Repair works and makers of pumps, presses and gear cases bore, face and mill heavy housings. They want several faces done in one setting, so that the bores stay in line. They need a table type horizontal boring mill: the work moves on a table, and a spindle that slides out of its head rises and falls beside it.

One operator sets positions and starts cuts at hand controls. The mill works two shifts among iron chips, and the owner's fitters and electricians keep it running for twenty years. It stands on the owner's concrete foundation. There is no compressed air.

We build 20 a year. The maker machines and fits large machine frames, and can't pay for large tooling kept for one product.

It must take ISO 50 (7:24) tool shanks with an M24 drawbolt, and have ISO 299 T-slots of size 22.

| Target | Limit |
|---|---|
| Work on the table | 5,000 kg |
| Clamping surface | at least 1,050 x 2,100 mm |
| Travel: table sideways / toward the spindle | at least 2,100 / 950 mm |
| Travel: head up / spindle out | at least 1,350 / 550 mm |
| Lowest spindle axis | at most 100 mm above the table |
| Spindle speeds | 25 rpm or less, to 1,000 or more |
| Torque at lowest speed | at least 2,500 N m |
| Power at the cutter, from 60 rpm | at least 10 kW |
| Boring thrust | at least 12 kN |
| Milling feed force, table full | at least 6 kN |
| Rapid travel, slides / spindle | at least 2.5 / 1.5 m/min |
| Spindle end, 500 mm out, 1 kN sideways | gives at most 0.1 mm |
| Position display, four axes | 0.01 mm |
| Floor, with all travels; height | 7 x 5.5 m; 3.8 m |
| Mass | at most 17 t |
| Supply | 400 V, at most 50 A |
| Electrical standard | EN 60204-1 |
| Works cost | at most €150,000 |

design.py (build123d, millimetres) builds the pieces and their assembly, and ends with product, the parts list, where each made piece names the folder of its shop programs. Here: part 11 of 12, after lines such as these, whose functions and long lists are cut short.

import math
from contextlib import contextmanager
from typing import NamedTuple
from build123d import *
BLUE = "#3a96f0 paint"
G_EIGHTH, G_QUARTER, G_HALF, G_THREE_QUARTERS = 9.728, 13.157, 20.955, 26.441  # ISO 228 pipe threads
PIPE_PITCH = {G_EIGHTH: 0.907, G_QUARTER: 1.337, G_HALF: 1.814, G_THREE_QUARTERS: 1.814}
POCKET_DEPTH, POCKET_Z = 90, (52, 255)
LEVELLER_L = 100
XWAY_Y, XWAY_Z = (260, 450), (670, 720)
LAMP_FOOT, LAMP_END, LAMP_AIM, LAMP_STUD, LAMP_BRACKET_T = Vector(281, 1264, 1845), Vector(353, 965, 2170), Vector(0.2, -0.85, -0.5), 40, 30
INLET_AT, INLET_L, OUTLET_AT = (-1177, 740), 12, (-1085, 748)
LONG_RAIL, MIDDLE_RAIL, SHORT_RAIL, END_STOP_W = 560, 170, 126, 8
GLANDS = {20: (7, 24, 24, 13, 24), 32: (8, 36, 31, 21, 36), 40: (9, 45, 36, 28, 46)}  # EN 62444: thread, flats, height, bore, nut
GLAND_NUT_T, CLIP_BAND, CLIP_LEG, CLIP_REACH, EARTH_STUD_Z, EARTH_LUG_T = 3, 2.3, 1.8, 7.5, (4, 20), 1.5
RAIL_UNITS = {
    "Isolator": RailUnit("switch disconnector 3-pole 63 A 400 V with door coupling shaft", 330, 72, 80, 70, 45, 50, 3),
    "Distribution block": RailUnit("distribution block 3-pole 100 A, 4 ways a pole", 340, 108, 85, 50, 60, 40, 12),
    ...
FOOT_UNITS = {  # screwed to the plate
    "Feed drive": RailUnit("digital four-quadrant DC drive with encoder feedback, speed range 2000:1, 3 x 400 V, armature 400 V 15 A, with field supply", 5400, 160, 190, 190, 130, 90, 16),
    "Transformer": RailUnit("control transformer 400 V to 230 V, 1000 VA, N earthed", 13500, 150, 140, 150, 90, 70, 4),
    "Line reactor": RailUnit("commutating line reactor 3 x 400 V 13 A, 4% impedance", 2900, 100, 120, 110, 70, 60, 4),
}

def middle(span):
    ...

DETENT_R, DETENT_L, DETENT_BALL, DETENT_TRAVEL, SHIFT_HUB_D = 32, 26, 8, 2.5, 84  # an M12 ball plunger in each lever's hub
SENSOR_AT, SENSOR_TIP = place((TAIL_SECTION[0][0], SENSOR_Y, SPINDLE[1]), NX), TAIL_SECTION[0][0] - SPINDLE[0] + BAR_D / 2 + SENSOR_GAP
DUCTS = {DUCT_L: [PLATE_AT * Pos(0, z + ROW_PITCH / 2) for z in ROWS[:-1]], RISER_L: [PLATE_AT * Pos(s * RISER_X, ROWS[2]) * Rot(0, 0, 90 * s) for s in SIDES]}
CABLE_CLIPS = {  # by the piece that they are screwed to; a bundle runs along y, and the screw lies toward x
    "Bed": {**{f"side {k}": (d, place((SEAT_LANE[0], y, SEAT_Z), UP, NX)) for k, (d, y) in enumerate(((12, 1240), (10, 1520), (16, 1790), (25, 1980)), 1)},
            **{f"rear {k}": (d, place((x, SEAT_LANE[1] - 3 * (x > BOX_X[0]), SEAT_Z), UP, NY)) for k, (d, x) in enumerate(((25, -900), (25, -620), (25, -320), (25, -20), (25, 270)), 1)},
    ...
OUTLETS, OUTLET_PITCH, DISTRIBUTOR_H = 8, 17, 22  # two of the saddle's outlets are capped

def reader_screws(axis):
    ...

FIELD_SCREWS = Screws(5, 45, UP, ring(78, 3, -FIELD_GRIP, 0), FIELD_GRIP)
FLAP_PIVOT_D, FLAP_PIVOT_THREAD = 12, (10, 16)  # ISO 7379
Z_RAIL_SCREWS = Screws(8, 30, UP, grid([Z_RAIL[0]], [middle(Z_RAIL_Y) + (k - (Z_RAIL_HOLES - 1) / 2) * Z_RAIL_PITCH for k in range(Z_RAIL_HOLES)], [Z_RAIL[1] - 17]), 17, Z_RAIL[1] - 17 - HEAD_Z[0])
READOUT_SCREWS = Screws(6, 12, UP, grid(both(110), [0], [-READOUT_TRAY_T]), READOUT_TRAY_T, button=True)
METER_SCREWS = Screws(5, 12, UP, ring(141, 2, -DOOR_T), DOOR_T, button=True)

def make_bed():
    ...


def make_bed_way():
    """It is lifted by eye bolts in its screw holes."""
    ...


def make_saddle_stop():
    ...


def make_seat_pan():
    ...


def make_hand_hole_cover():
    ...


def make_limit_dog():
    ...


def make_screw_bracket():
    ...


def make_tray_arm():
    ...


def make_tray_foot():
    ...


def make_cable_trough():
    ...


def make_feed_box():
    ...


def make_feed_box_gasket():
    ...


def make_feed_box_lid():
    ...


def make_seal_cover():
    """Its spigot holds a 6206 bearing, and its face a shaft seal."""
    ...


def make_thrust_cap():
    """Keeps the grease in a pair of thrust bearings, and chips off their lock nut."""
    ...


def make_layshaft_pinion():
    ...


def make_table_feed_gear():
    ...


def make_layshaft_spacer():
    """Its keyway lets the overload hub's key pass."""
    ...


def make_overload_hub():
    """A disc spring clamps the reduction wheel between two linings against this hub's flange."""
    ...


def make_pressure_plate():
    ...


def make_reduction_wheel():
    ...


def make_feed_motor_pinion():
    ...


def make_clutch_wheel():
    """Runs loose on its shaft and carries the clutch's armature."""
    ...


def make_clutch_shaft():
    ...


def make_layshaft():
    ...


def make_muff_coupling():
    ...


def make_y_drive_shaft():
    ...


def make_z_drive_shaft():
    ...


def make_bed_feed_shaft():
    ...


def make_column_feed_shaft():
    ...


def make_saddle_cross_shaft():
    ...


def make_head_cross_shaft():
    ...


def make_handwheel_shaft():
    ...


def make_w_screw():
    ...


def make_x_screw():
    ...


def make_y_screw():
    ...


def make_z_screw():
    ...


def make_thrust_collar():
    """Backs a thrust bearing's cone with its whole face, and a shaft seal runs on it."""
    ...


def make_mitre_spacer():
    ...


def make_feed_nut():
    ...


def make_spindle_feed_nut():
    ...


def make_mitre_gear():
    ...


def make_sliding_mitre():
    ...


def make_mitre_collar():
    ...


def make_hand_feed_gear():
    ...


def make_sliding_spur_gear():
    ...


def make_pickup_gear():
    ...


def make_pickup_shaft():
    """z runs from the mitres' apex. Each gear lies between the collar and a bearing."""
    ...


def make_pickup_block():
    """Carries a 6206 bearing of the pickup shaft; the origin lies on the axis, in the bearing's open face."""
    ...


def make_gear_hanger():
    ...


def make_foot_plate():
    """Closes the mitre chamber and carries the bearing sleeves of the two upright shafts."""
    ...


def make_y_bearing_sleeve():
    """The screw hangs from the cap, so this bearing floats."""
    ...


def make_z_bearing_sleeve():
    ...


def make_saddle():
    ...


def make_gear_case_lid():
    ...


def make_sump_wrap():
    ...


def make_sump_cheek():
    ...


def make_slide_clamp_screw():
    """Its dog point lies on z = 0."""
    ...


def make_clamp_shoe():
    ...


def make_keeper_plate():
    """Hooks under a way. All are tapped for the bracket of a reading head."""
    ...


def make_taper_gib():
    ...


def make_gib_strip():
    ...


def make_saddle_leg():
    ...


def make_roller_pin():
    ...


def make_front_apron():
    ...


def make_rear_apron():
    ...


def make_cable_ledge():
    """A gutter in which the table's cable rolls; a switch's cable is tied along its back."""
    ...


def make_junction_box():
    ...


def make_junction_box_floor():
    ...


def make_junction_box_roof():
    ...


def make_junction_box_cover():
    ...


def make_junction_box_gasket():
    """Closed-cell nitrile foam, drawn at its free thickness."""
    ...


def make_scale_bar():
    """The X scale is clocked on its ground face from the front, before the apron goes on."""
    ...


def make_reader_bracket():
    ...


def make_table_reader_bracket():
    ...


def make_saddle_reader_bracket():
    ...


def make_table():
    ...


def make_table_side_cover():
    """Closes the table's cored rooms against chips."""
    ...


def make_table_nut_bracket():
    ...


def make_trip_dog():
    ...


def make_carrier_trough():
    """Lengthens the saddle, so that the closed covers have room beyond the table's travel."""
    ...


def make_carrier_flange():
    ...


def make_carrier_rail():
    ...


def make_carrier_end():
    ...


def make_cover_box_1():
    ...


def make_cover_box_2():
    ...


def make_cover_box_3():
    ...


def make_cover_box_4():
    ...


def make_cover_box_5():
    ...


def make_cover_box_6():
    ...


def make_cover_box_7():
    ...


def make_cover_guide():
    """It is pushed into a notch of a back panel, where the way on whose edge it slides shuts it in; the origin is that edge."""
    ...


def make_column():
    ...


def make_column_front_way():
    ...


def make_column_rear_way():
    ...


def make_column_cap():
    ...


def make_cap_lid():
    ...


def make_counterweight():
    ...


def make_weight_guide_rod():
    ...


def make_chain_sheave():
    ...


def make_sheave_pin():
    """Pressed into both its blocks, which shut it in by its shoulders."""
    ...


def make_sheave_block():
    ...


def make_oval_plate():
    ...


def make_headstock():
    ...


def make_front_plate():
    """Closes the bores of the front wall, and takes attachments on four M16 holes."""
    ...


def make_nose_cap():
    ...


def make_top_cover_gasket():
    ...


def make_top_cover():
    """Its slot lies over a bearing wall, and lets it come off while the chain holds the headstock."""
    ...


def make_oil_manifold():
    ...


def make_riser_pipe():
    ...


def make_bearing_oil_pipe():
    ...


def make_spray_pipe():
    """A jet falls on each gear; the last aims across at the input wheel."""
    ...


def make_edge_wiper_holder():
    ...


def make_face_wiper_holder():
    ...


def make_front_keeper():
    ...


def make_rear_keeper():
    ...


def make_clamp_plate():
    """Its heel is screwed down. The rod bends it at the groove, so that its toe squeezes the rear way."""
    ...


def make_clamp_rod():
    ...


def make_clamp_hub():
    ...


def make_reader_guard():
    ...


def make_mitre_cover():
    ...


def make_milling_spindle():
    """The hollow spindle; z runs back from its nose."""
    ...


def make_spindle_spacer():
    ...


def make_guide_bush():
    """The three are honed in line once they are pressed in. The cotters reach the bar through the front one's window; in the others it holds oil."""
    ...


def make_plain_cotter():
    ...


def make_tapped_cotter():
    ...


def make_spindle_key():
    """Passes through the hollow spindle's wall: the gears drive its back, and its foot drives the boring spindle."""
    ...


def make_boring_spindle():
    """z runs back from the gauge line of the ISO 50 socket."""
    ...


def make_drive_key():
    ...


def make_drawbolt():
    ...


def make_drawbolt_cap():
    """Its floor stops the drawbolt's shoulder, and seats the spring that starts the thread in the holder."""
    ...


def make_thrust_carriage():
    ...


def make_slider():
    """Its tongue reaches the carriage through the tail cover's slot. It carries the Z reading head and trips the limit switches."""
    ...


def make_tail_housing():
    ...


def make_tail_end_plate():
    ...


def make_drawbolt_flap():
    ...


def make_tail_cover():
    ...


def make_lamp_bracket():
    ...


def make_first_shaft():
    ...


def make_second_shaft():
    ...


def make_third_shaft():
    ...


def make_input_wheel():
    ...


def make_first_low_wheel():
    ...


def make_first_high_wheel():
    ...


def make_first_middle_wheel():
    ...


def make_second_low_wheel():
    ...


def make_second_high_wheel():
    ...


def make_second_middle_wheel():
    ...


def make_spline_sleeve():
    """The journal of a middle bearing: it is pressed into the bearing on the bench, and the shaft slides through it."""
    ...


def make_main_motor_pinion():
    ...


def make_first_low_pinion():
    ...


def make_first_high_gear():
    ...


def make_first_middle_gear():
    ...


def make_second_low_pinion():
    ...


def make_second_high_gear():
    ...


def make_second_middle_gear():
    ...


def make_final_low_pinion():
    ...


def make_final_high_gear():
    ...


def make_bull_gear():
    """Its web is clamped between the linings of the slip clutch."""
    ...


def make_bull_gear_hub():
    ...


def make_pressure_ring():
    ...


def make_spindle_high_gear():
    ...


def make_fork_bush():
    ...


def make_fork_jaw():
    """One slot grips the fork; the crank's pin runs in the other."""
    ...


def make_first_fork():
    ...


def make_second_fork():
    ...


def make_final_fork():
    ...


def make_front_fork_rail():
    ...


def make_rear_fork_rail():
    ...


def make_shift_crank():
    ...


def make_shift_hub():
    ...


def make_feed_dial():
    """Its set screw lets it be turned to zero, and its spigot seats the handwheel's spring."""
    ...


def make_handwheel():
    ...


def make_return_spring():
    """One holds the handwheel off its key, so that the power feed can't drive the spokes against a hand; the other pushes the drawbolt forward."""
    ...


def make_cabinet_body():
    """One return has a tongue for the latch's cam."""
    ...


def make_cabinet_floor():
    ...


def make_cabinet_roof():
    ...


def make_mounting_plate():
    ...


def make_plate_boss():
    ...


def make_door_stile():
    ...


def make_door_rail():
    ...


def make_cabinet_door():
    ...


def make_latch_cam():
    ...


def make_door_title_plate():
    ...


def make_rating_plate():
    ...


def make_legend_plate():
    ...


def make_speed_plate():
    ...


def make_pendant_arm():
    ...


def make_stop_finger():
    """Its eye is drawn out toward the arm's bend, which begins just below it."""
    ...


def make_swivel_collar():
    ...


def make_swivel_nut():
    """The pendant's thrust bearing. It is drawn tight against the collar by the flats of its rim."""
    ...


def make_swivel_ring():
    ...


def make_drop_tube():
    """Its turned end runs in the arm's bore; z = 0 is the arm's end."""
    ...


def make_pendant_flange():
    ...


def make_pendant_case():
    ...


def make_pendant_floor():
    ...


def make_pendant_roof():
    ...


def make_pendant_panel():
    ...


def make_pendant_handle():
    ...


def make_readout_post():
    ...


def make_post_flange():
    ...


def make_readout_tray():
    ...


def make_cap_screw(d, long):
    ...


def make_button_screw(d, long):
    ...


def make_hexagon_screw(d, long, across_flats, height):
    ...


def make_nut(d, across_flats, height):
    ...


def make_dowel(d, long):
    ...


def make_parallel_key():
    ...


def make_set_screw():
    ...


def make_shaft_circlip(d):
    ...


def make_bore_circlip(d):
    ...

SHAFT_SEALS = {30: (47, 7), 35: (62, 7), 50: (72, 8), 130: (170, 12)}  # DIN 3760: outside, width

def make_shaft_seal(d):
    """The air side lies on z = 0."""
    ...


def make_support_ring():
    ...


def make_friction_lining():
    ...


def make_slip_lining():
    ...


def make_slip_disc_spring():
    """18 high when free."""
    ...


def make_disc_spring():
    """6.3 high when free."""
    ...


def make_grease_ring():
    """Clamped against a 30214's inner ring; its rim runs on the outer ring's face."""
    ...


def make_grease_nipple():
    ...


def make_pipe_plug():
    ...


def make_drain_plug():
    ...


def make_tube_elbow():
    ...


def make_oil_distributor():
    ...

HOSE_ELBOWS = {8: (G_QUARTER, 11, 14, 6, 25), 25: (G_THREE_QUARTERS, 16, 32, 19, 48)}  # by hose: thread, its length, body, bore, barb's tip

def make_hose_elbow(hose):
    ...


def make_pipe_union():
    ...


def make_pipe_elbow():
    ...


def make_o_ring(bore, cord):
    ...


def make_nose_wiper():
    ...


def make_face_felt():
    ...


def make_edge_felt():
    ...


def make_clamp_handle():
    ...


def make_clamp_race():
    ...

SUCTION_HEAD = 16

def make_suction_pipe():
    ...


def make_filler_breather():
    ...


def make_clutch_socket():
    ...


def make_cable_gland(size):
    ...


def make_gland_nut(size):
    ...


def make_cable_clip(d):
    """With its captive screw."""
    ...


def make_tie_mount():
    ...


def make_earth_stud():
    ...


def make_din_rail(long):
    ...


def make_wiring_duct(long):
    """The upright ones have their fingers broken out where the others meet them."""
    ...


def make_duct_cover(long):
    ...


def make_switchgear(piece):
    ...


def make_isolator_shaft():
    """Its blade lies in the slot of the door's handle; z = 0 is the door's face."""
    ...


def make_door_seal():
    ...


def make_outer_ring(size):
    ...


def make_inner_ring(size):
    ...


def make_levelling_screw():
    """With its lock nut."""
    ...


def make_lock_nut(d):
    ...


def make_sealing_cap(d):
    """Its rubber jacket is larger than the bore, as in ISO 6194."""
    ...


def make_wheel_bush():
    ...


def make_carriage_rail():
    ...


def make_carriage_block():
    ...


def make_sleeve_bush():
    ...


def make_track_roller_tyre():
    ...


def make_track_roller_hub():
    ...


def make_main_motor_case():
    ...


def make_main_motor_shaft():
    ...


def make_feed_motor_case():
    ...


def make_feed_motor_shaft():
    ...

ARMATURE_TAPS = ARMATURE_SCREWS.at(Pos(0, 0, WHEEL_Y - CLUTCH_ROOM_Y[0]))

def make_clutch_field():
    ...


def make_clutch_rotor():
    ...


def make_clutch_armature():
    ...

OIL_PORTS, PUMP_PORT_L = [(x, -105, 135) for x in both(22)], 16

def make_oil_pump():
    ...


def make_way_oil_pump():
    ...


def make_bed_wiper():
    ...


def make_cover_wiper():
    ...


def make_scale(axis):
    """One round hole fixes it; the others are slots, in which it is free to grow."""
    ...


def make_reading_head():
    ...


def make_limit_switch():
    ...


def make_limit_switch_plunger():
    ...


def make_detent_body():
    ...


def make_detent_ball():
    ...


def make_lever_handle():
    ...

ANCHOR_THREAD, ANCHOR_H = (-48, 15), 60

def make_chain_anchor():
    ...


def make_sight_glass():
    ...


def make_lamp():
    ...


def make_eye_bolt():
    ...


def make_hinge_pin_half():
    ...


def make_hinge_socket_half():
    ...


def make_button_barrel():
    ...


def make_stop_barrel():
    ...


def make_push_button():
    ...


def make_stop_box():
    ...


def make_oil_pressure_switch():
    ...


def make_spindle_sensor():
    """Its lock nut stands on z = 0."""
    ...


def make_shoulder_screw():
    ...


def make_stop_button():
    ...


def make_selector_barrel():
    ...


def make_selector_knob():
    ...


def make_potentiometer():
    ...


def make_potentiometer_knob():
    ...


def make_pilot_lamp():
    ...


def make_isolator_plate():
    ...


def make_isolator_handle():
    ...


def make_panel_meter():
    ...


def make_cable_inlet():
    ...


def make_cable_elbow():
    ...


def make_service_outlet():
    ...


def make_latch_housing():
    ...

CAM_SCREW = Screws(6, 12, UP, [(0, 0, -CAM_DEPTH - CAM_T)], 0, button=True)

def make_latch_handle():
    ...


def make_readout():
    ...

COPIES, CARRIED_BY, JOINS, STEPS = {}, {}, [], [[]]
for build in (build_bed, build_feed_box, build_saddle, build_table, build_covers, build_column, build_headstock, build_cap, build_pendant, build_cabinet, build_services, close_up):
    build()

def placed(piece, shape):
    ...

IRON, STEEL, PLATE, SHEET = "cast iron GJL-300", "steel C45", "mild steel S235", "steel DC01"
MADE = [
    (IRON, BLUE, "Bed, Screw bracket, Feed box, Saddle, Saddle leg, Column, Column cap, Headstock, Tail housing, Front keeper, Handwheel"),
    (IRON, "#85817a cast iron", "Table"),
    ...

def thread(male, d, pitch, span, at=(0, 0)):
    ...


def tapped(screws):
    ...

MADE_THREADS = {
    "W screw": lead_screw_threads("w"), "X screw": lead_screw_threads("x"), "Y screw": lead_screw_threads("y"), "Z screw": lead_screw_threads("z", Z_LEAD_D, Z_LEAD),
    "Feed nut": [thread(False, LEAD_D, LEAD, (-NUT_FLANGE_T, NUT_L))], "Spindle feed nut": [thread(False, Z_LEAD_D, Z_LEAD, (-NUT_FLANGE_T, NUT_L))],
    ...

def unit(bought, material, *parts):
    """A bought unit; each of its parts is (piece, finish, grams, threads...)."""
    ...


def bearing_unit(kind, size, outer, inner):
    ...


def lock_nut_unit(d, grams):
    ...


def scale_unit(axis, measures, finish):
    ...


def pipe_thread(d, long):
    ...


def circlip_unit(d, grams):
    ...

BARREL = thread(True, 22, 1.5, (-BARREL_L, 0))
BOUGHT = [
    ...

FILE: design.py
    unit("DC motor IEC 112 B5 with encoder, 3.7 kW, 1750 rpm, 400 V 11 A", "steel and copper", ("Feed motor case", BLUE, 62000), ("Feed motor shaft", "steel", 700)),
    unit("electromagnetic tooth clutch, stationary field, 100 N m, 24 V 30 W, bore 30", "steel and copper",
         ("Clutch field", "zinc steel", 900, *tapped(FIELD_SCREWS)), ("Clutch rotor", "steel", 1600), ("Clutch armature", "steel", 900, *tapped(ARMATURE_TAPS))),
    unit("gear oil pump with motor, 3.5 l/min, 3 bar, 400 V 370 W", "aluminium and steel", ("Oil pump", BLUE, 10500, *(
        {"male": False, "d": G_QUARTER, "pitch": PIPE_PITCH[G_QUARTER], "from": [x, y, z], "to": [x, y, z - PUMP_PORT_L]} for x, y, z in OIL_PORTS))),
    unit("way oil pump with 2 l tank, 15 bar, 230 V 75 W", "aluminium and steel", ("Way oil pump", BLUE, 4200)),
    bearing_unit("deep groove ball bearing", 6026, 2300, 950),
    bearing_unit("taper roller bearing", 30214, 430, 830), bearing_unit("taper roller bearing", 32030, 2100, 4300),
    bearing_unit("taper roller bearing", 30306, 130, 255), bearing_unit("deep groove ball bearing", 6309, 580, 250),
    *(bearing_unit("cylindrical roller bearing", *size) for size in (("NUP307", 310, 180), ("NUP1010", 175, 115), ("NUP1013", 305, 205))),
    unit("roller linear guide size 35, rail 930 long tapped M8 from below at pitch 80, two flange blocks of 58 kN, greased for life", "bearing steel 100Cr6",
         ("Carriage rail", "ground steel", 5700, *tapped(Z_RAIL_SCREWS)), ("Carriage block", "ground steel", 1750)),
    unit("needle thrust bearing AXK 1730 with two washers AS 1730", "bearing steel 100Cr6", ("Clamp race", "ground steel", 12)),
    lock_nut_unit(30, 85), lock_nut_unit(50, 195), lock_nut_unit(70, 370), lock_nut_unit(150, 2350), lock_nut_unit(180, 3200),
    *(circlip_unit(d, grams) for d, grams in ((25, 1.84), (30, 3.16), (130, 100), (62, 12), (80, 24.4), (100, 42))),
    *(unit("rotary shaft seal {} x {} x {}, type A, nbr".format(d, *SHAFT_SEALS[d]), "rubber", (f"Shaft seal {d}", "black rubber", grams)) for d, grams in ((30, 15.8), (35, 28), (50, 32), (130, 190))),
    unit("cased wiper ring 100 x 114 x 8, nbr", "rubber", ("Nose wiper", "black rubber", 35)),
    *(unit(f"wool felt strip 10 x 10 x {long}", "felt", (f"{kind} felt", "grey felt", grams)) for kind, long, grams in (("Face", 150, 5), ("Edge", 82, 2.8))),
    unit("support ring DIN 988, 25 x 35 x 2", "spring steel", ("Support ring", "steel", 7.3)),
    unit("levelling screw M24 x 100, class 8.8, with lock nut", "steel C45", ("Levelling screw", "zinc steel", 595, thread(True, 24, 3, (-LEVELLER_L, POCKET_Z[0] - LEVELLER_L)))),
    unit("sintered friction lining 120 x 50 x 3", "bronze", ("Friction lining", "bronze", 190)),
    unit("disc spring DIN 2093, 100 x 51 x 3.5, 6.3 free, 8.8 kN at 5.1", "spring steel", ("Disc spring", "blackened steel", 160)),
    unit("sintered friction lining 300 x 180 x 3", "bronze", ("Slip lining", "bronze", 920)),
    unit("disc spring 300 x 182 x 12, 18 free, 120 kN at 14.2", "spring steel", ("Slip disc spring", "blackened steel", 4200)),
    unit("sheet steel sealing ring for the outer ring of a 30214", "mild steel", ("Grease ring", "zinc steel", 39)),
    unit("shoulder screw ISO 7379, 12 x 20, M10", "alloy steel 42CrMo4", ("Shoulder screw", "blackened steel", 42, thread(True, 10, 1.5, (-FLAP_PIVOT_THREAD[1], 0)))),
    unit("oil pressure switch G1/4, closes at 0.5 bar, 24 V, M12 socket", "brass", ("Oil pressure switch", "brass", 110, pipe_thread(G_QUARTER, 10))),
    unit("cone grease nipple M8 x 1 to DIN 71412", "mild steel", ("Grease nipple", "zinc steel", 4.8, thread(True, 8, 1, (-5.5, 0)))),
    unit("socket pipe plug G1/4, taper", "mild steel", ("Pipe plug", "blackened steel", 8.5, pipe_thread(G_QUARTER, 10))),
    unit("socket pipe plug G1/2, taper", "mild steel", ("Drain plug", "blackened steel", 32, pipe_thread(G_HALF, 14))),
    unit("compression elbow G1/8 for 4 mm tube", "brass", ("Tube elbow", "brass", 30, pipe_thread(G_EIGHTH, 7))),
    unit(f"piston distributor for way oil, {OUTLETS} outlets of 0.2 cm3", "zinc and brass", ("Oil distributor", "zinc steel", 530)),
    *(unit(f"hose elbow {size} for {hose} mm hose", "brass", (f"Hose elbow {hose}", "brass", grams, pipe_thread(*HOSE_ELBOWS[hose][:2])))
      for hose, size, grams in ((8, "G1/4", 34), (25, "G3/4", 240))),
    *(unit(f"cutting ring {kind} 10L, G1/4 stud", "mild steel", (f"Pipe {kind}", "zinc steel", grams, pipe_thread(G_QUARTER, 12))) for kind, grams in (("union", 55), ("elbow", 95))),
    unit("suction pipe 390 with strainer, G1/2 to G1/4", "mild steel",
         ("Suction pipe", "zinc steel", 290, pipe_thread(G_HALF, 12), thread(False, G_QUARTER, PIPE_PITCH[G_QUARTER], (3, SUCTION_HEAD)))),
    unit("filler plug with breather G1/2", "pa66", ("Filler breather", "black plastic", 25, pipe_thread(G_HALF, 12))),
    unit("oil-tight bulkhead socket M12, 8 poles, on M20 x 1.5", "brass", ("Clutch socket", "nickel-plated brass", 45, thread(True, 20, 1.5, (-9, 0)))),
    *(unit(f"brass cable gland M{size} x 1.5, cable to {GLANDS[size][3]} mm, with a sealing insert for its cables, IP68", "brass", (f"Cable gland M{size}", "nickel-plated brass", grams, thread(True, size, 1.5, (-GLANDS[size][0], 0))))
      for size, grams in zip(GLANDS, (47, 130, 215))),
    *(unit(f"gland locknut M{size} x 1.5", "brass", (f"Gland nut M{size}", "nickel-plated brass", grams, thread(False, size, 1.5, (0, GLAND_NUT_T)))) for size, grams in zip(GLANDS, (4.7, 8.1, 15))),
    *(unit(f"one-hole cable clamp {d} mm, PVC-dipped steel, with captive screw M5x12", "zinc steel",
           (f"Cable clip {d}", "zinc steel", round(6 + 0.3 * d, 1), thread(True, 5, 0.8, (CLIP_LEG - 12, 0), (d / 2 + CLIP_REACH, 0))))
      for d in sorted({d for clips in CABLE_CLIPS.values() for d, _ in clips.values()})),
    unit("self-adhesive cable tie mount 28 x 28", "pa66", ("Tie mount", "white plastic", 2)),
    unit("weld-on earthing stud M8 x 16 with a collar 16 x 4, copper plated", PLATE, ("Earth stud", "copper plated steel", 12, thread(True, 8, 1.25, EARTH_STUD_Z))),
    *(unit(f"DIN rail 35 x 7.5, {long} long", "mild steel", (f"DIN rail {long}", "zinc steel", round(0.35 * long))) for long in (LONG_RAIL, MIDDLE_RAIL, SHORT_RAIL)),
    *(unit(f"slotted wiring duct 60 x 100, {long} long", "pvc", (f"Wiring duct {long}", "grey plastic", round(0.6 * long))) for long in DUCTS),
    *(unit(f"clip-on duct cover 60, {long} long", "pvc", (f"Duct cover {long}", "grey plastic", round(0.15 * long))) for long in DUCTS),
    *(unit(size.bought, "PA6-GF30 V0", (piece, "light grey plastic", size.grams)) for piece, size in RAIL_UNITS.items()),
    *(unit(size.bought, "steel and copper", (piece, "dark grey paint", size.grams)) for piece, size in FOOT_UNITS.items()),
    unit(RAIL_UNITS["Isolator"].bought, "mild steel", ("Isolator shaft", "zinc steel", 150)),
    unit("self-adhesive soft EPDM foam strip 15 x 4.5, 5 kPa at a third", "EPDM foam", ("Door seal", "black rubber", 55)),
    unit("gear lever handle M16 x 200 with ball knob 40", "steel and phenolic", ("Clamp handle", "blackened steel", 320, thread(True, 16, 2, (-16, 0)))),
    unit("inductive proximity switch M12x1, 4 mm, PNP, 24 V, with lock nut and M12 socket", "brass", ("Spindle sensor", "steel", 55, thread(True, 12, 1, (SENSOR_TIP, 0)))),
    unit("track roller 45 x 110 x 32, full complement", "bearing steel 100Cr6", ("Track roller tyre", "ground steel", 1450), ("Track roller hub", "ground steel", 370)),
    unit("round-ended key 8 x 7 x 25 to DIN 6885", STEEL, ("Parallel key", "bright steel", 10.2)),
    unit("wrapped bush 30 x 34 x 30", "bronze", ("Wheel bush", "bronze", 50)), unit("plain bush ISO 4379, 50 x 60 x 30, with oil hole and ring groove", "bronze", ("Sleeve bush", "bronze", 225)),
    *(unit(f"sealing cap {d} x 8, nbr on a steel insert", "rubber", (f"Sealing cap {d}", BLUE, grams)) for d, grams in ((62, 35), (80, 55), (100, 85))),
    unit("way wiper 250 x 25, steel case with NBR lip", "mild steel", ("Bed wiper", "dark steel", 90)),
    unit("cover wiper strip 10 x 6", "NBR rubber", ("Cover wiper", "black rubber", 80)),
    scale_unit("x", 2470, "aluminium"), scale_unit("w", 1120, "aluminium"), scale_unit("y", 2150, BLUE), scale_unit("z", 690, "aluminium"),
    unit("reading head for a linear scale, 5 micron, 5 V", "aluminium", ("Reading head", "dark grey paint", 50, *tapped(reader_screws("y")))),
    unit("limit switch, roller plunger, 1 NC 1 NO, 240 V 3 A, M12 socket at each side", "zinc", ("Limit switch", "light grey paint", 220), ("Limit switch plunger", "steel", 18)),
    unit("ball plunger M12 x 26, socket, steel, heavy spring, 66 to 111 N", "mild steel",
         ("Detent body", "blackened steel", 16, thread(True, 12, 1.75, (-DETENT_L, 0))), ("Detent ball", "steel", 2.1)),
    unit("gear lever handle M12 x 110 with ball knob 32", "steel and phenolic", ("Lever handle", "blackened steel", 115, thread(True, 12, 1.75, (-18, 0)))),
    unit("leaf chain anchor M24, 60 kN", "alloy steel 42CrMo4", ("Chain anchor", "blackened steel", 520, thread(True, 24, 3, ANCHOR_THREAD))),
    unit("oil sight glass G1/2", "aluminium and glass", ("Sight glass", "aluminium", 55, thread(True, G_HALF, 1.814, (-12, 0)))),
    unit("machine lamp on a flexible neck, 24 V 20 W", "steel", ("Lamp", BLUE, 540, thread(True, 10, 1.5, (-LAMP_STUD, 0)))),
    unit("eye bolt DIN580 M16, 700 kg, steel C15E, zinc-plated", "forged steel C15E", ("Eye bolt", BLUE, 273, thread(True, 16, 2, (-27, 0)))),
    unit("flag hinge 16 x 100, headed pin, one leaf to weld and one to screw on", "mild steel", ("Hinge pin half", BLUE, 130), ("Hinge socket half", BLUE, 75)),
    unit("cabinet lock with L handle, quarter turn, friction ring", "zinc", ("Latch housing", "chrome", 75, BARREL), ("Latch handle", "chrome", 250, *tapped(CAM_SCREW))),
    unit("panel nut M22 x 1.5", "pa66", ("Panel nut", "grey plastic", 2, thread(False, 22, 1.5, (0, 5)))),
    unit("push button 22 mm, momentary, 1 NO + 1 NC, 24 V", "pa66", ("Button barrel", "grey plastic", 28, BARREL), ("Push button", "black plastic", 2.5)),
    unit("emergency stop 22 mm, latching, 2 NC, for a panel or in a box with M12 socket", "pa66",
         ("Stop barrel", "yellow plastic", 36, BARREL), ("Stop box", "yellow plastic", 170), ("Stop button", "red plastic", 14)),
    unit("rotary selector 22 mm with knob, 4 positions, 24 V", "pa66", ("Selector barrel", "black plastic", 32, BARREL), ("Selector knob", "black plastic", 13)),
    unit("panel potentiometer 22 mm with knob, 10 kilohm", "pa66", ("Potentiometer", "black plastic", 32, BARREL), ("Potentiometer knob", "black plastic", 13)),
    unit("pilot lamp 22 mm, 24 V 1 W", "pc", ("Pilot lamp", "white plastic", 30, BARREL)),
    unit("door handle for an isolator, 22 mm, with interlock", "pa66", ("Isolator plate", BLUE, 60, BARREL), ("Isolator handle", BLUE, 50)),
    unit("panel load meter 120 x 120, moving coil, 0 to 10 V", "abs", ("Panel meter", "white plastic", 450, *tapped(METER_SCREWS))),
    unit("power inlet connector, 3 poles and earth, 400 V 63 A, on M32 x 1.5", "pa66", ("Cable inlet", "black plastic", 90, thread(True, 32, 1.5, (-INLET_L, 0)))),
    unit("elbow gland M22 for 16 mm conduit", "zinc", ("Cable elbow", "zinc steel", 170, BARREL)),
    unit("service outlet with lid, 230 V 6 A", "aluminium", ("Service outlet", BLUE, 380, BARREL)),
    unit("digital readout, two stacked counters for four axes, 230 V 40 W", "sheet steel and electronics", ("Readout", "#26272a paint", 10500, *tapped(READOUT_SCREWS))),
]
TOLERANCES = {
    # Both flanks of the table's guiding way are finished in one set-up.
    "Saddle": {"datums": [[0, -XWAY_Y[1] + 10, XWAY_Z[1]], [0, -XWAY_Y[1], middle(XWAY_Z)]], "features": [{"at": [0, -XWAY_Y[0], middle(XWAY_Z)], "place": 0.03}]},
    # Dowel holes are reamed through both pieces, once these are aligned and bolted.
    "together": [["Bed", "Column"], ["Column", "Column cap"], ["Bed", "Screw bracket"], ["Bed", "Feed box"], ["Bed", "Foot plate"], ["Saddle", "Carrier flange"],
                 ["Table", "Table nut bracket"], ["Headstock", "Tail housing"], ["Tail housing", "Tail end plate"]],
}
STANDARDS = {"Cap screw ": "ISO4762 ", "Button screw ": "ISO7380 ", "Set screw ": "ISO4026 ", "Nut ": "ISO4032 ", "O-ring ": "ORING ",
             "Dowel ": "ISO2338 ", "Gib screw": "ISO4017 M8x60", "Bearing ": "BEARING "}


def pieces():
    found = {name: {"bought": standard + name.removeprefix(kind).split(" ")[0]} for name in COPIES for kind, standard in STANDARDS.items() if name.startswith(kind)}
    for size in ("M5x12", "M6x12", "M8x16"):  # painted over with their covers
        found[f"Button screw {size}"]["finish"] = BLUE
    for material, finish, names in MADE:
        for name in names.split(", "):
            found[name] = {"folder": name.lower().replace(" ", "_"), "material": material, "finish": finish} | ({"threads": MADE_THREADS[name]} if name in MADE_THREADS else {})
    for parts in BOUGHT:
        found |= parts
    return found


if __name__ == "__main__":
    assembly = Compound(children=[
        *placed("Bed", make_bed()),  # Bed
        *placed("Bed way", make_bed_way()),  # Bed way
        *placed("Cap screw M16x50", make_cap_screw(16, 50)),  # Cap screw M16x50
        *placed("Seat pan", make_seat_pan()),  # Seat pan
        *placed("Button screw M6x12", make_button_screw(6, 12)),  # Button screw M6x12
        *placed("Drain plug", make_drain_plug()),  # Drain plug
        *placed("Levelling screw", make_levelling_screw()),  # Levelling screw
        *placed("Cable trough", make_cable_trough()),  # Cable trough
        *placed("Tray arm", make_tray_arm()),  # Tray arm
        *placed("Tray foot", make_tray_foot()),  # Tray foot
        *placed("Cap screw M8x30", make_cap_screw(8, 30)),  # Cap screw M8x30
        *placed("Bore circlip 62", make_bore_circlip(62)),  # Bore circlip 62
        *placed("Y drive shaft", make_y_drive_shaft()),  # Y drive shaft
        *placed("Parallel key", make_parallel_key()),  # Parallel key
        *placed("Bearing 6206 outer ring", make_outer_ring(6206)),  # Bearing 6206 outer ring
        *placed("Bearing 6206 inner ring", make_inner_ring(6206)),  # Bearing 6206 inner ring
        *placed("Mitre gear", make_mitre_gear()),  # Mitre gear
        *placed("Shaft circlip 30", make_shaft_circlip(30)),  # Shaft circlip 30
        *placed("Z drive shaft", make_z_drive_shaft()),  # Z drive shaft
        *placed("Feed box", make_feed_box()),  # Feed box
        *placed("Bearing 6205 outer ring", make_outer_ring(6205)),  # Bearing 6205 outer ring
        *placed("Bearing 6205 inner ring", make_inner_ring(6205)),  # Bearing 6205 inner ring
        *placed("Support ring", make_support_ring()),  # Support ring
        *placed("Clutch wheel", make_clutch_wheel()),  # Clutch wheel
        *placed("Wheel bush", make_wheel_bush()),  # Wheel bush
        *placed("Clutch field", make_clutch_field()),  # Clutch field
        *placed("Clutch rotor", make_clutch_rotor()),  # Clutch rotor
        *placed("Clutch armature", make_clutch_armature()),  # Clutch armature
        *placed("Cap screw M6x35", make_cap_screw(6, 35)),  # Cap screw M6x35
        *placed("Clutch shaft", make_clutch_shaft()),  # Clutch shaft
        *placed("Shaft circlip 25", make_shaft_circlip(25)),  # Shaft circlip 25
        *placed("Seal cover", make_seal_cover()),  # Seal cover
        *placed("Shaft seal 30", make_shaft_seal(30)),  # Shaft seal 30
        *placed("Cap screw M5x45", make_cap_screw(5, 45)),  # Cap screw M5x45
        *placed("Muff coupling", make_muff_coupling()),  # Muff coupling
        *placed("Set screw M6x8", make_set_screw()),  # Set screw M6x8
        *placed("Overload hub", make_overload_hub()),  # Overload hub
        *placed("Friction lining", make_friction_lining()),  # Friction lining
        *placed("Reduction wheel", make_reduction_wheel()),  # Reduction wheel
        *placed("Pressure plate", make_pressure_plate()),  # Pressure plate
        *placed("Disc spring", make_disc_spring()),  # Disc spring
        *placed("Lock nut M50", make_lock_nut(50)),  # Lock nut M50
        *placed("Layshaft spacer", make_layshaft_spacer()),  # Layshaft spacer
        *placed("Layshaft pinion", make_layshaft_pinion()),  # Layshaft pinion
        *placed("Layshaft", make_layshaft()),  # Layshaft
        *placed("Sealing cap 62", make_sealing_cap(62)),  # Sealing cap 62
        *placed("Feed motor case", make_feed_motor_case()),  # Feed motor case
        *placed("Feed motor shaft", make_feed_motor_shaft()),  # Feed motor shaft
        *placed("Feed motor pinion", make_feed_motor_pinion()),  # Feed motor pinion
        *placed("Cap screw M12x35", make_cap_screw(12, 35)),  # Cap screw M12x35
        *placed("Pipe plug", make_pipe_plug()),  # Pipe plug
        *placed("Sight glass", make_sight_glass()),  # Sight glass
        *placed("Feed box gasket", make_feed_box_gasket()),  # Feed box gasket
        *placed("Feed box lid", make_feed_box_lid()),  # Feed box lid
        *placed("Clutch socket", make_clutch_socket()),  # Clutch socket
        *placed("Cap screw M6x20", make_cap_screw(6, 20)),  # Cap screw M6x20
        *placed("Suction pipe", make_suction_pipe()),  # Suction pipe
        *placed("Hose elbow 8", make_hose_elbow(8)),  # Hose elbow 8
        *placed("Hose elbow 25", make_hose_elbow(25)),  # Hose elbow 25
        *placed("Filler breather", make_filler_breather()),  # Filler breather
        *placed("Dowel 10x40", make_dowel(10, 40)),  # Dowel 10x40
        *placed("Reading head", make_reading_head()),  # Reading head
        *placed("W scale", make_scale("w")),  # W scale
        *placed("Cap screw M4x20", make_cap_screw(4, 20)),  # Cap screw M4x20
        *placed("Saddle reader bracket", make_saddle_reader_bracket()),  # Saddle reader bracket
        *placed("Cap screw M4x30", make_cap_screw(4, 30)),  # Cap screw M4x30
        *placed("Saddle", make_saddle()),  # Saddle
        *placed("Gib strip", make_gib_strip()),  # Gib strip
        *placed("Button screw M8x16", make_button_screw(8, 16)),  # Button screw M8x16
        *placed("Feed nut", make_feed_nut()),  # Feed nut
        *placed("Saddle cross shaft", make_saddle_cross_shaft()),  # Saddle cross shaft
        *placed("Table feed gear", make_table_feed_gear()),  # Table feed gear
        *placed("Pickup shaft", make_pickup_shaft()),  # Pickup shaft
        *placed("Pickup gear", make_pickup_gear()),  # Pickup gear
        *placed("Pickup block", make_pickup_block()),  # Pickup block
        *placed("Cap screw M10x50", make_cap_screw(10, 50)),  # Cap screw M10x50
        *placed("Sliding spur gear", make_sliding_spur_gear()),  # Sliding spur gear
        *placed("Sleeve bush", make_sleeve_bush()),  # Sleeve bush
        *placed("Gear hanger", make_gear_hanger()),  # Gear hanger
        *placed("Sump wrap", make_sump_wrap()),  # Sump wrap
        *placed("Sump cheek", make_sump_cheek()),  # Sump cheek
        *placed("Tube elbow", make_tube_elbow()),  # Tube elbow
        *placed("Oil distributor", make_oil_distributor()),  # Oil distributor
        *placed("Cap screw M5x20", make_cap_screw(5, 20)),  # Cap screw M5x20
        *placed("Cable clip 10", make_cable_clip(10)),  # Cable clip 10
        *placed("Cable clip 5", make_cable_clip(5)),  # Cable clip 5
        *placed("Cable clip 8", make_cable_clip(8)),  # Cable clip 8
        *placed("Saddle leg", make_saddle_leg()),  # Saddle leg
        *placed("Track roller hub", make_track_roller_hub()),  # Track roller hub
        *placed("Track roller tyre", make_track_roller_tyre()),  # Track roller tyre
        *placed("Roller pin", make_roller_pin()),  # Roller pin
        *placed("Keeper plate", make_keeper_plate()),  # Keeper plate
        *placed("Taper gib", make_taper_gib()),  # Taper gib
        *placed("Gib screw", make_hexagon_screw(8, 60, 13, 5.3)),  # Gib screw
        *placed("Nut M8", make_nut(8, 13, 6.8)),  # Nut M8
        *placed("Clamp shoe", make_clamp_shoe()),  # Clamp shoe
        *placed("Slide clamp screw", make_slide_clamp_screw()),  # Slide clamp screw
        *placed("Clamp handle", make_clamp_handle()),  # Clamp handle
        *placed("Limit switch", make_limit_switch()),  # Limit switch
        *placed("Limit switch plunger", make_limit_switch_plunger()),  # Limit switch plunger
        *placed("Saddle stop", make_saddle_stop()),  # Saddle stop
        *placed("Limit dog", make_limit_dog()),  # Limit dog
        *placed("Bed wiper", make_bed_wiper()),  # Bed wiper
        *placed("Button screw M5x12", make_button_screw(5, 12)),  # Button screw M5x12
        *placed("W screw", make_w_screw()),  # W screw
        *placed("Bed feed shaft", make_bed_feed_shaft()),  # Bed feed shaft
        *placed("Shaft seal 50", make_shaft_seal(50)),  # Shaft seal 50
        *placed("Bearing 30306 outer ring", make_outer_ring(30306)),  # Bearing 30306 outer ring
        *placed("Bearing 30306 inner ring", make_inner_ring(30306)),  # Bearing 30306 inner ring
        *placed("Screw bracket", make_screw_bracket()),  # Screw bracket
        *placed("Lock nut M30", make_lock_nut(30)),  # Lock nut M30
        *placed("Thrust cap", make_thrust_cap()),  # Thrust cap
        *placed("Grease nipple", make_grease_nipple()),  # Grease nipple
        *placed("Hand hole cover", make_hand_hole_cover()),  # Hand hole cover
        *placed("Thrust collar", make_thrust_collar()),  # Thrust collar
        *placed("Scale bar", make_scale_bar()),  # Scale bar
        *placed("Cap screw M6x70", make_cap_screw(6, 70)),  # Cap screw M6x70
        *placed("Table", make_table()),  # Table
        *placed("Table nut bracket", make_table_nut_bracket()),  # Table nut bracket
        *placed("Table side cover", make_table_side_cover()),  # Table side cover
        *placed("X screw", make_x_screw()),  # X screw
        *placed("Bearing 6207 outer ring", make_outer_ring(6207)),  # Bearing 6207 outer ring
        *placed("Bearing 6207 inner ring", make_inner_ring(6207)),  # Bearing 6207 inner ring
        *placed("Gear case lid", make_gear_case_lid()),  # Gear case lid
        *placed("Carrier trough", make_carrier_trough()),  # Carrier trough
        *placed("Carrier flange", make_carrier_flange()),  # Carrier flange
        *placed("Carrier rail", make_carrier_rail()),  # Carrier rail
        *placed("Cover box 1", make_cover_box_1()),  # Cover box 1
        *placed("Cover guide", make_cover_guide()),  # Cover guide
        *placed("Cover box 2", make_cover_box_2()),  # Cover box 2
        *placed("Cover wiper", make_cover_wiper()),  # Cover wiper
        *placed("Cover box 3", make_cover_box_3()),  # Cover box 3
        *placed("Cover box 4", make_cover_box_4()),  # Cover box 4
        *placed("Cover box 5", make_cover_box_5()),  # Cover box 5
        *placed("Cover box 6", make_cover_box_6()),  # Cover box 6
        *placed("Cover box 7", make_cover_box_7()),  # Cover box 7
        *placed("Carrier end", make_carrier_end()),  # Carrier end
        *placed("X scale", make_scale("x")),  # X scale
        *placed("Table reader bracket", make_table_reader_bracket()),  # Table reader bracket
        *placed("Front apron", make_front_apron()),  # Front apron
        *placed("Cable ledge", make_cable_ledge()),  # Cable ledge
        *placed("Trip dog", make_trip_dog()),  # Trip dog
        *placed("Cable clip 16", make_cable_clip(16)),  # Cable clip 16
        *placed("Rear apron", make_rear_apron()),  # Rear apron
        *placed("Junction box", make_junction_box()),  # Junction box
        *placed("Junction box floor", make_junction_box_floor()),  # Junction box floor
        *placed("Junction box roof", make_junction_box_roof()),  # Junction box roof
        *placed("Cable elbow", make_cable_elbow()),  # Cable elbow
        *placed("Panel nut", make_nut(22, 28, 5)),  # Panel nut
        *placed("Cable gland M20", make_cable_gland(20)),  # Cable gland M20
        *placed("Gland nut M20", make_gland_nut(20)),  # Gland nut M20
        *placed("Cable gland M32", make_cable_gland(32)),  # Cable gland M32
        *placed("Gland nut M32", make_gland_nut(32)),  # Gland nut M32
        *placed("DIN rail 126", make_din_rail(126)),  # DIN rail 126
        *placed("End stop", make_switchgear("End stop")),  # End stop
        *placed("Terminal strip 16", make_switchgear("Terminal strip 16")),  # Terminal strip 16
        *placed("Foot plate", make_foot_plate()),  # Foot plate
        *placed("Y bearing sleeve", make_y_bearing_sleeve()),  # Y bearing sleeve
        *placed("Y screw", make_y_screw()),  # Y screw
        *placed("Z bearing sleeve", make_z_bearing_sleeve()),  # Z bearing sleeve
        *placed("Column feed shaft", make_column_feed_shaft()),  # Column feed shaft
        *placed("Column", make_column()),  # Column
        *placed("Column front way", make_column_front_way()),  # Column front way
        *placed("Cap screw M16x120", make_cap_screw(16, 120)),  # Cap screw M16x120
        *placed("Column rear way", make_column_rear_way()),  # Column rear way
        *placed("Cap screw M12x160", make_cap_screw(12, 160)),  # Cap screw M12x160
        *placed("Dowel 30x60", make_dowel(30, 60)),  # Dowel 30x60
        *placed("Cap screw M24x100", make_cap_screw(24, 100)),  # Cap screw M24x100
        *placed("Weight guide rod", make_weight_guide_rod()),  # Weight guide rod
        *placed("Counterweight", make_counterweight()),  # Counterweight
        *placed("Chain anchor", make_chain_anchor()),  # Chain anchor
        *placed("Headstock", make_headstock()),  # Headstock
        *placed("Sliding mitre", make_sliding_mitre()),  # Sliding mitre
        *placed("Mitre collar", make_mitre_collar()),  # Mitre collar
        *placed("Head cross shaft", make_head_cross_shaft()),  # Head cross shaft
        *placed("Mitre spacer", make_mitre_spacer()),  # Mitre spacer
        *placed("Z screw", make_z_screw()),  # Z screw
        *placed("Shaft seal 35", make_shaft_seal(35)),  # Shaft seal 35
        *placed("Hand feed gear", make_hand_feed_gear()),  # Hand feed gear
        *placed("Handwheel shaft", make_handwheel_shaft()),  # Handwheel shaft
        *placed("Feed dial", make_feed_dial()),  # Feed dial

        *placed("Return spring", make_return_spring()),  # Return spring
        *placed("Handwheel", make_handwheel()),  # Handwheel
        *placed("Mitre cover", make_mitre_cover()),  # Mitre cover
        *placed("Spline sleeve", make_spline_sleeve()),  # Spline sleeve
        *placed("Bearing NUP1010 outer ring", make_outer_ring("NUP1010")),  # Bearing NUP1010 outer ring
        *placed("Bearing NUP1010 inner ring", make_inner_ring("NUP1010")),  # Bearing NUP1010 inner ring
        *placed("Bore circlip 80", make_bore_circlip(80)),  # Bore circlip 80
        *placed("Shift crank", make_shift_crank()),  # Shift crank
        *placed("Dowel 12x30", make_dowel(12, 30)),  # Dowel 12x30
        *placed("Dowel 8x20", make_dowel(8, 20)),  # Dowel 8x20
        *placed("Shift hub", make_shift_hub()),  # Shift hub
        *placed("O-ring 16x2", make_o_ring(16, 2)),  # O-ring 16x2
        *placed("Detent body", make_detent_body()),  # Detent body
        *placed("Detent ball", make_detent_ball()),  # Detent ball
        *placed("Lever handle", make_lever_handle()),  # Lever handle
        *placed("Bearing 6309 outer ring", make_outer_ring(6309)),  # Bearing 6309 outer ring
        *placed("Bearing 6309 inner ring", make_inner_ring(6309)),  # Bearing 6309 inner ring
        *placed("Bearing NUP1013 outer ring", make_outer_ring("NUP1013")),  # Bearing NUP1013 outer ring
        *placed("Bearing NUP1013 inner ring", make_inner_ring("NUP1013")),  # Bearing NUP1013 inner ring
        *placed("Bore circlip 100", make_bore_circlip(100)),  # Bore circlip 100
        *placed("Bearing 32030 outer ring", make_outer_ring(32030)),  # Bearing 32030 outer ring
        *placed("Bearing 32030 inner ring", make_inner_ring(32030)),  # Bearing 32030 inner ring
        *placed("Lock nut M150", make_lock_nut(150)),  # Lock nut M150
        *placed("Bull gear hub", make_bull_gear_hub()),  # Bull gear hub
        *placed("Slip lining", make_slip_lining()),  # Slip lining
        *placed("Bull gear", make_bull_gear()),  # Bull gear
        *placed("Pressure ring", make_pressure_ring()),  # Pressure ring
        *placed("Slip disc spring", make_slip_disc_spring()),  # Slip disc spring
        *placed("Lock nut M180", make_lock_nut(180)),  # Lock nut M180
        *placed("Spindle high gear", make_spindle_high_gear()),  # Spindle high gear
        *placed("Milling spindle", make_milling_spindle()),  # Milling spindle
        *placed("Guide bush", make_guide_bush()),  # Guide bush
        *placed("Nose wiper", make_nose_wiper()),  # Nose wiper
        *placed("Spindle key", make_spindle_key()),  # Spindle key
        *placed("Spindle spacer", make_spindle_spacer()),  # Spindle spacer
        *placed("Bearing 6026 outer ring", make_outer_ring(6026)),  # Bearing 6026 outer ring
        *placed("Bearing 6026 inner ring", make_inner_ring(6026)),  # Bearing 6026 inner ring
        *placed("Shaft circlip 130", make_shaft_circlip(130)),  # Shaft circlip 130
        *placed("Second low wheel", make_second_low_wheel()),  # Second low wheel
        *placed("Second high wheel", make_second_high_wheel()),  # Second high wheel
        *placed("Second middle wheel", make_second_middle_wheel()),  # Second middle wheel
        *placed("First low pinion", make_first_low_pinion()),  # First low pinion
        *placed("First high gear", make_first_high_gear()),  # First high gear
        *placed("First middle gear", make_first_middle_gear()),  # First middle gear
        *placed("First fork", make_first_fork()),  # First fork
        *placed("Fork bush", make_fork_bush()),  # Fork bush
        *placed("Fork jaw", make_fork_jaw()),  # Fork jaw
        *placed("First low wheel", make_first_low_wheel()),  # First low wheel
        *placed("First high wheel", make_first_high_wheel()),  # First high wheel
        *placed("First middle wheel", make_first_middle_wheel()),  # First middle wheel
        *placed("Second low pinion", make_second_low_pinion()),  # Second low pinion
        *placed("Second high gear", make_second_high_gear()),  # Second high gear
        *placed("Second middle gear", make_second_middle_gear()),  # Second middle gear
        *placed("Second fork", make_second_fork()),  # Second fork
        *placed("Second shaft", make_second_shaft()),  # Second shaft
        *placed("Bearing NUP307 outer ring", make_outer_ring("NUP307")),  # Bearing NUP307 outer ring
        *placed("Bearing NUP307 inner ring", make_inner_ring("NUP307")),  # Bearing NUP307 inner ring
        *placed("Sealing cap 80", make_sealing_cap(80)),  # Sealing cap 80
        *placed("Final low pinion", make_final_low_pinion()),  # Final low pinion
        *placed("Final high gear", make_final_high_gear()),  # Final high gear
        *placed("Final fork", make_final_fork()),  # Final fork
        *placed("Third shaft", make_third_shaft()),  # Third shaft
        *placed("Sealing cap 100", make_sealing_cap(100)),  # Sealing cap 100
        *placed("Input wheel", make_input_wheel()),  # Input wheel
        *placed("First shaft", make_first_shaft()),  # First shaft
        *placed("Front fork rail", make_front_fork_rail()),  # Front fork rail
        *placed("Rear fork rail", make_rear_fork_rail()),  # Rear fork rail
        *placed("Boring spindle", make_boring_spindle()),  # Boring spindle
        *placed("Drive key", make_drive_key()),  # Drive key
        *placed("Plain cotter", make_plain_cotter()),  # Plain cotter
        *placed("Tapped cotter", make_tapped_cotter()),  # Tapped cotter
        *placed("Tail housing", make_tail_housing()),  # Tail housing
        *placed("Shaft seal 130", make_shaft_seal(130)),  # Shaft seal 130
        *placed("Carriage rail", make_carriage_rail()),  # Carriage rail
        *placed("Grease ring", make_grease_ring()),  # Grease ring
        *placed("Bearing 30214 outer ring", make_outer_ring(30214)),  # Bearing 30214 outer ring
        *placed("Bearing 30214 inner ring", make_inner_ring(30214)),  # Bearing 30214 inner ring
        *placed("Thrust carriage", make_thrust_carriage()),  # Thrust carriage
        *placed("Spindle feed nut", make_spindle_feed_nut()),  # Spindle feed nut
        *placed("Carriage block", make_carriage_block()),  # Carriage block
        *placed("Lock nut M70", make_lock_nut(70)),  # Lock nut M70
        *placed("Drawbolt", make_drawbolt()),  # Drawbolt
        *placed("Drawbolt cap", make_drawbolt_cap()),  # Drawbolt cap
        *placed("Spindle sensor", make_spindle_sensor()),  # Spindle sensor
        *placed("Tail end plate", make_tail_end_plate()),  # Tail end plate
        *placed("Tail cover", make_tail_cover()),  # Tail cover
        *placed("Slider", make_slider()),  # Slider
        *placed("Z scale", make_scale("z")),  # Z scale
        *placed("Reader bracket", make_reader_bracket()),  # Reader bracket
        *placed("Drawbolt flap", make_drawbolt_flap()),  # Drawbolt flap
        *placed("Shoulder screw", make_shoulder_screw()),  # Shoulder screw
        *placed("Stop box", make_stop_box()),  # Stop box
        *placed("Stop button", make_stop_button()),  # Stop button
        *placed("Spray pipe", make_spray_pipe()),  # Spray pipe
        *placed("Oil pressure switch", make_oil_pressure_switch()),  # Oil pressure switch
        *placed("Bearing oil pipe", make_bearing_oil_pipe()),  # Bearing oil pipe
        *placed("Top cover gasket", make_top_cover_gasket()),  # Top cover gasket
        *placed("Top cover", make_top_cover()),  # Top cover
        *placed("Pipe elbow", make_pipe_elbow()),  # Pipe elbow
        *placed("Riser pipe", make_riser_pipe()),  # Riser pipe
        *placed("Oil manifold", make_oil_manifold()),  # Oil manifold
        *placed("Pipe union", make_pipe_union()),  # Pipe union
        *placed("O-ring 8x2", make_o_ring(8, 2)),  # O-ring 8x2
        *placed("Edge wiper holder", make_edge_wiper_holder()),  # Edge wiper holder
        *placed("Edge felt", make_edge_felt()),  # Edge felt
        *placed("Face wiper holder", make_face_wiper_holder()),  # Face wiper holder
        *placed("Face felt", make_face_felt()),  # Face felt
        *placed("Front plate", make_front_plate()),  # Front plate
        *placed("Nose cap", make_nose_cap()),  # Nose cap
        *placed("Lamp bracket", make_lamp_bracket()),  # Lamp bracket
        *placed("Lamp", make_lamp()),  # Lamp
        *placed("Speed plate", make_speed_plate()),  # Speed plate
        *placed("Main motor case", make_main_motor_case()),  # Main motor case
        *placed("Main motor shaft", make_main_motor_shaft()),  # Main motor shaft
        *placed("Main motor pinion", make_main_motor_pinion()),  # Main motor pinion
        *placed("Front keeper", make_front_keeper()),  # Front keeper
        *placed("Rear keeper", make_rear_keeper()),  # Rear keeper
        *placed("Clamp plate", make_clamp_plate()),  # Clamp plate
        *placed("Clamp rod", make_clamp_rod()),  # Clamp rod
        *placed("Nut M16", make_nut(16, 24, 14.8)),  # Nut M16
        *placed("Clamp race", make_clamp_race()),  # Clamp race
        *placed("Clamp hub", make_clamp_hub()),  # Clamp hub
        *placed("Y scale", make_scale("y")),  # Y scale
        *placed("Cable clip 28", make_cable_clip(28)),  # Cable clip 28
        *placed("Cable clip 12", make_cable_clip(12)),  # Cable clip 12
        *placed("Cable clip 25", make_cable_clip(25)),  # Cable clip 25
        *placed("Reader guard", make_reader_guard()),  # Reader guard
        *placed("Column cap", make_column_cap()),  # Column cap
        *placed("Chain sheave", make_chain_sheave()),  # Chain sheave
        *placed("Sheave pin", make_sheave_pin()),  # Sheave pin
        *placed("Sheave block", make_sheave_block()),  # Sheave block
        *placed("Oval plate", make_oval_plate()),  # Oval plate
        *placed("Pendant arm", make_pendant_arm()),  # Pendant arm
        *placed("Swivel collar", make_swivel_collar()),  # Swivel collar
        *placed("Stop finger", make_stop_finger()),  # Stop finger
        *placed("Cap lid", make_cap_lid()),  # Cap lid
        *placed("Pendant case", make_pendant_case()),  # Pendant case
        *placed("Pendant roof", make_pendant_roof()),  # Pendant roof
        *placed("Pendant floor", make_pendant_floor()),  # Pendant floor
        *placed("Pendant flange", make_pendant_flange()),  # Pendant flange
        *placed("Drop tube", make_drop_tube()),  # Drop tube
        *placed("Swivel nut", make_swivel_nut()),  # Swivel nut
        *placed("Swivel ring", make_swivel_ring()),  # Swivel ring
        *placed("Selector barrel", make_selector_barrel()),  # Selector barrel
        *placed("Selector knob", make_selector_knob()),  # Selector knob
        *placed("Potentiometer", make_potentiometer()),  # Potentiometer
        *placed("Potentiometer knob", make_potentiometer_knob()),  # Potentiometer knob
        *placed("Tie mount", make_tie_mount()),  # Tie mount
        *placed("Cabinet body", make_cabinet_body()),  # Cabinet body
        *placed("Cabinet floor", make_cabinet_floor()),  # Cabinet floor
        *placed("Cabinet roof", make_cabinet_roof()),  # Cabinet roof
        *placed("Plate boss", make_plate_boss()),  # Plate boss
        *placed("Earth stud", make_earth_stud()),  # Earth stud
        *placed("Eye bolt", make_eye_bolt()),  # Eye bolt
        *placed("Cable inlet", make_cable_inlet()),  # Cable inlet
        *placed("Service outlet", make_service_outlet()),  # Service outlet
        *placed("Cable gland M40", make_cable_gland(40)),  # Cable gland M40
        *placed("Gland nut M40", make_gland_nut(40)),  # Gland nut M40
        *placed("Mounting plate", make_mounting_plate()),  # Mounting plate
        *placed("Wiring duct 580", make_wiring_duct(580)),  # Wiring duct 580
        *placed("Wiring duct 1020", make_wiring_duct(1020)),  # Wiring duct 1020
        *placed("DIN rail 560", make_din_rail(560)),  # DIN rail 560
        *placed("Terminal strip 26", make_switchgear("Terminal strip 26")),  # Terminal strip 26
        *placed("Earth bar", make_switchgear("Earth bar")),  # Earth bar
        *placed("Power terminals", make_switchgear("Power terminals")),  # Power terminals
        *placed("Drive fuses", make_switchgear("Drive fuses")),  # Drive fuses
        *placed("Isolator", make_switchgear("Isolator")),  # Isolator
        *placed("Isolator shaft", make_isolator_shaft()),  # Isolator shaft
        *placed("Distribution block", make_switchgear("Distribution block")),  # Distribution block
        *placed("Main breaker", make_switchgear("Main breaker")),  # Main breaker
        *placed("Line contactor", make_switchgear("Line contactor")),  # Line contactor
        *placed("Feed breaker", make_switchgear("Feed breaker")),  # Feed breaker
        *placed("Pump breaker", make_switchgear("Pump breaker")),  # Pump breaker
        *placed("Contactor", make_switchgear("Contactor")),  # Contactor
        *placed("Transformer breaker", make_switchgear("Transformer breaker")),  # Transformer breaker
        *placed("Outlet breaker", make_switchgear("Outlet breaker")),  # Outlet breaker
        *placed("Current transducer", make_switchgear("Current transducer")),  # Current transducer
        *placed("Overload relay", make_switchgear("Overload relay")),  # Overload relay
        *placed("Reversing contactor", make_switchgear("Reversing contactor")),  # Reversing contactor
        *placed("Safety relay", make_switchgear("Safety relay")),  # Safety relay
        *placed("Clutch relays", make_switchgear("Clutch relays")),  # Clutch relays
        *placed("Controller", make_switchgear("Controller")),  # Controller
        *placed("DIN rail 170", make_din_rail(170)),  # DIN rail 170
        *placed("Control breaker", make_switchgear("Control breaker")),  # Control breaker
        *placed("Power supply", make_switchgear("Power supply")),  # Power supply
        *placed("Feed drive", make_switchgear("Feed drive")),  # Feed drive
        *placed("Line reactor", make_switchgear("Line reactor")),  # Line reactor
        *placed("Transformer", make_switchgear("Transformer")),  # Transformer
        *placed("Oil pump", make_oil_pump()),  # Oil pump
        *placed("Way oil pump", make_way_oil_pump()),  # Way oil pump
        *placed("Readout post", make_readout_post()),  # Readout post
        *placed("Post flange", make_post_flange()),  # Post flange
        *placed("Readout tray", make_readout_tray()),  # Readout tray
        *placed("Readout", make_readout()),  # Readout
        *placed("Duct cover 580", make_duct_cover(580)),  # Duct cover 580
        *placed("Duct cover 1020", make_duct_cover(1020)),  # Duct cover 1020
        *placed("Junction box cover", make_junction_box_cover()),  # Junction box cover
        *placed("Junction box gasket", make_junction_box_gasket()),  # Junction box gasket
        *placed("Pendant panel", make_pendant_panel()),  # Pendant panel
        *placed("Pendant handle", make_pendant_handle()),  # Pendant handle
        *placed("Button barrel", make_button_barrel()),  # Button barrel
        *placed("Push button", make_push_button()),  # Push button
        *placed("Stop barrel", make_stop_barrel()),  # Stop barrel
        *placed("Cabinet door", make_cabinet_door()),  # Cabinet door
        *placed("Door stile", make_door_stile()),  # Door stile
        *placed("Door rail", make_door_rail()),  # Door rail
        *placed("Hinge pin half", make_hinge_pin_half()),  # Hinge pin half
        *placed("Hinge socket half", make_hinge_socket_half()),  # Hinge socket half
        *placed("Door seal", make_door_seal()),  # Door seal
        *placed("Panel meter", make_panel_meter()),  # Panel meter
        *placed("Pilot lamp", make_pilot_lamp()),  # Pilot lamp
        *placed("Isolator plate", make_isolator_plate()),  # Isolator plate
        *placed("Isolator handle", make_isolator_handle()),  # Isolator handle
        *placed("Door title plate", make_door_title_plate()),  # Door title plate
        *placed("Rating plate", make_rating_plate()),  # Rating plate
        *placed("Legend plate", make_legend_plate()),  # Legend plate
        *placed("Latch housing", make_latch_housing()),  # Latch housing
        *placed("Latch handle", make_latch_handle()),  # Latch handle
        *placed("Latch cam", make_latch_cam()),  # Latch cam
    ])

    # One feed motor turns all four clutch wheels; the clutch that is switched on drives its axis.
    feeds = {"x": (15000, 19000, 53), "w": (20000, 24000, 53), "y": (20000, 22000, 53), "z": (15000, 26000, 33)}  # N rated, N where the overload clutch slips, mm/s
    job = [("x", -600), ("w", -400), ("y", 600), ("z", 480), ("x", 700), ("z", 0), ("y", 0), ("w", 0), ("x", 0)]
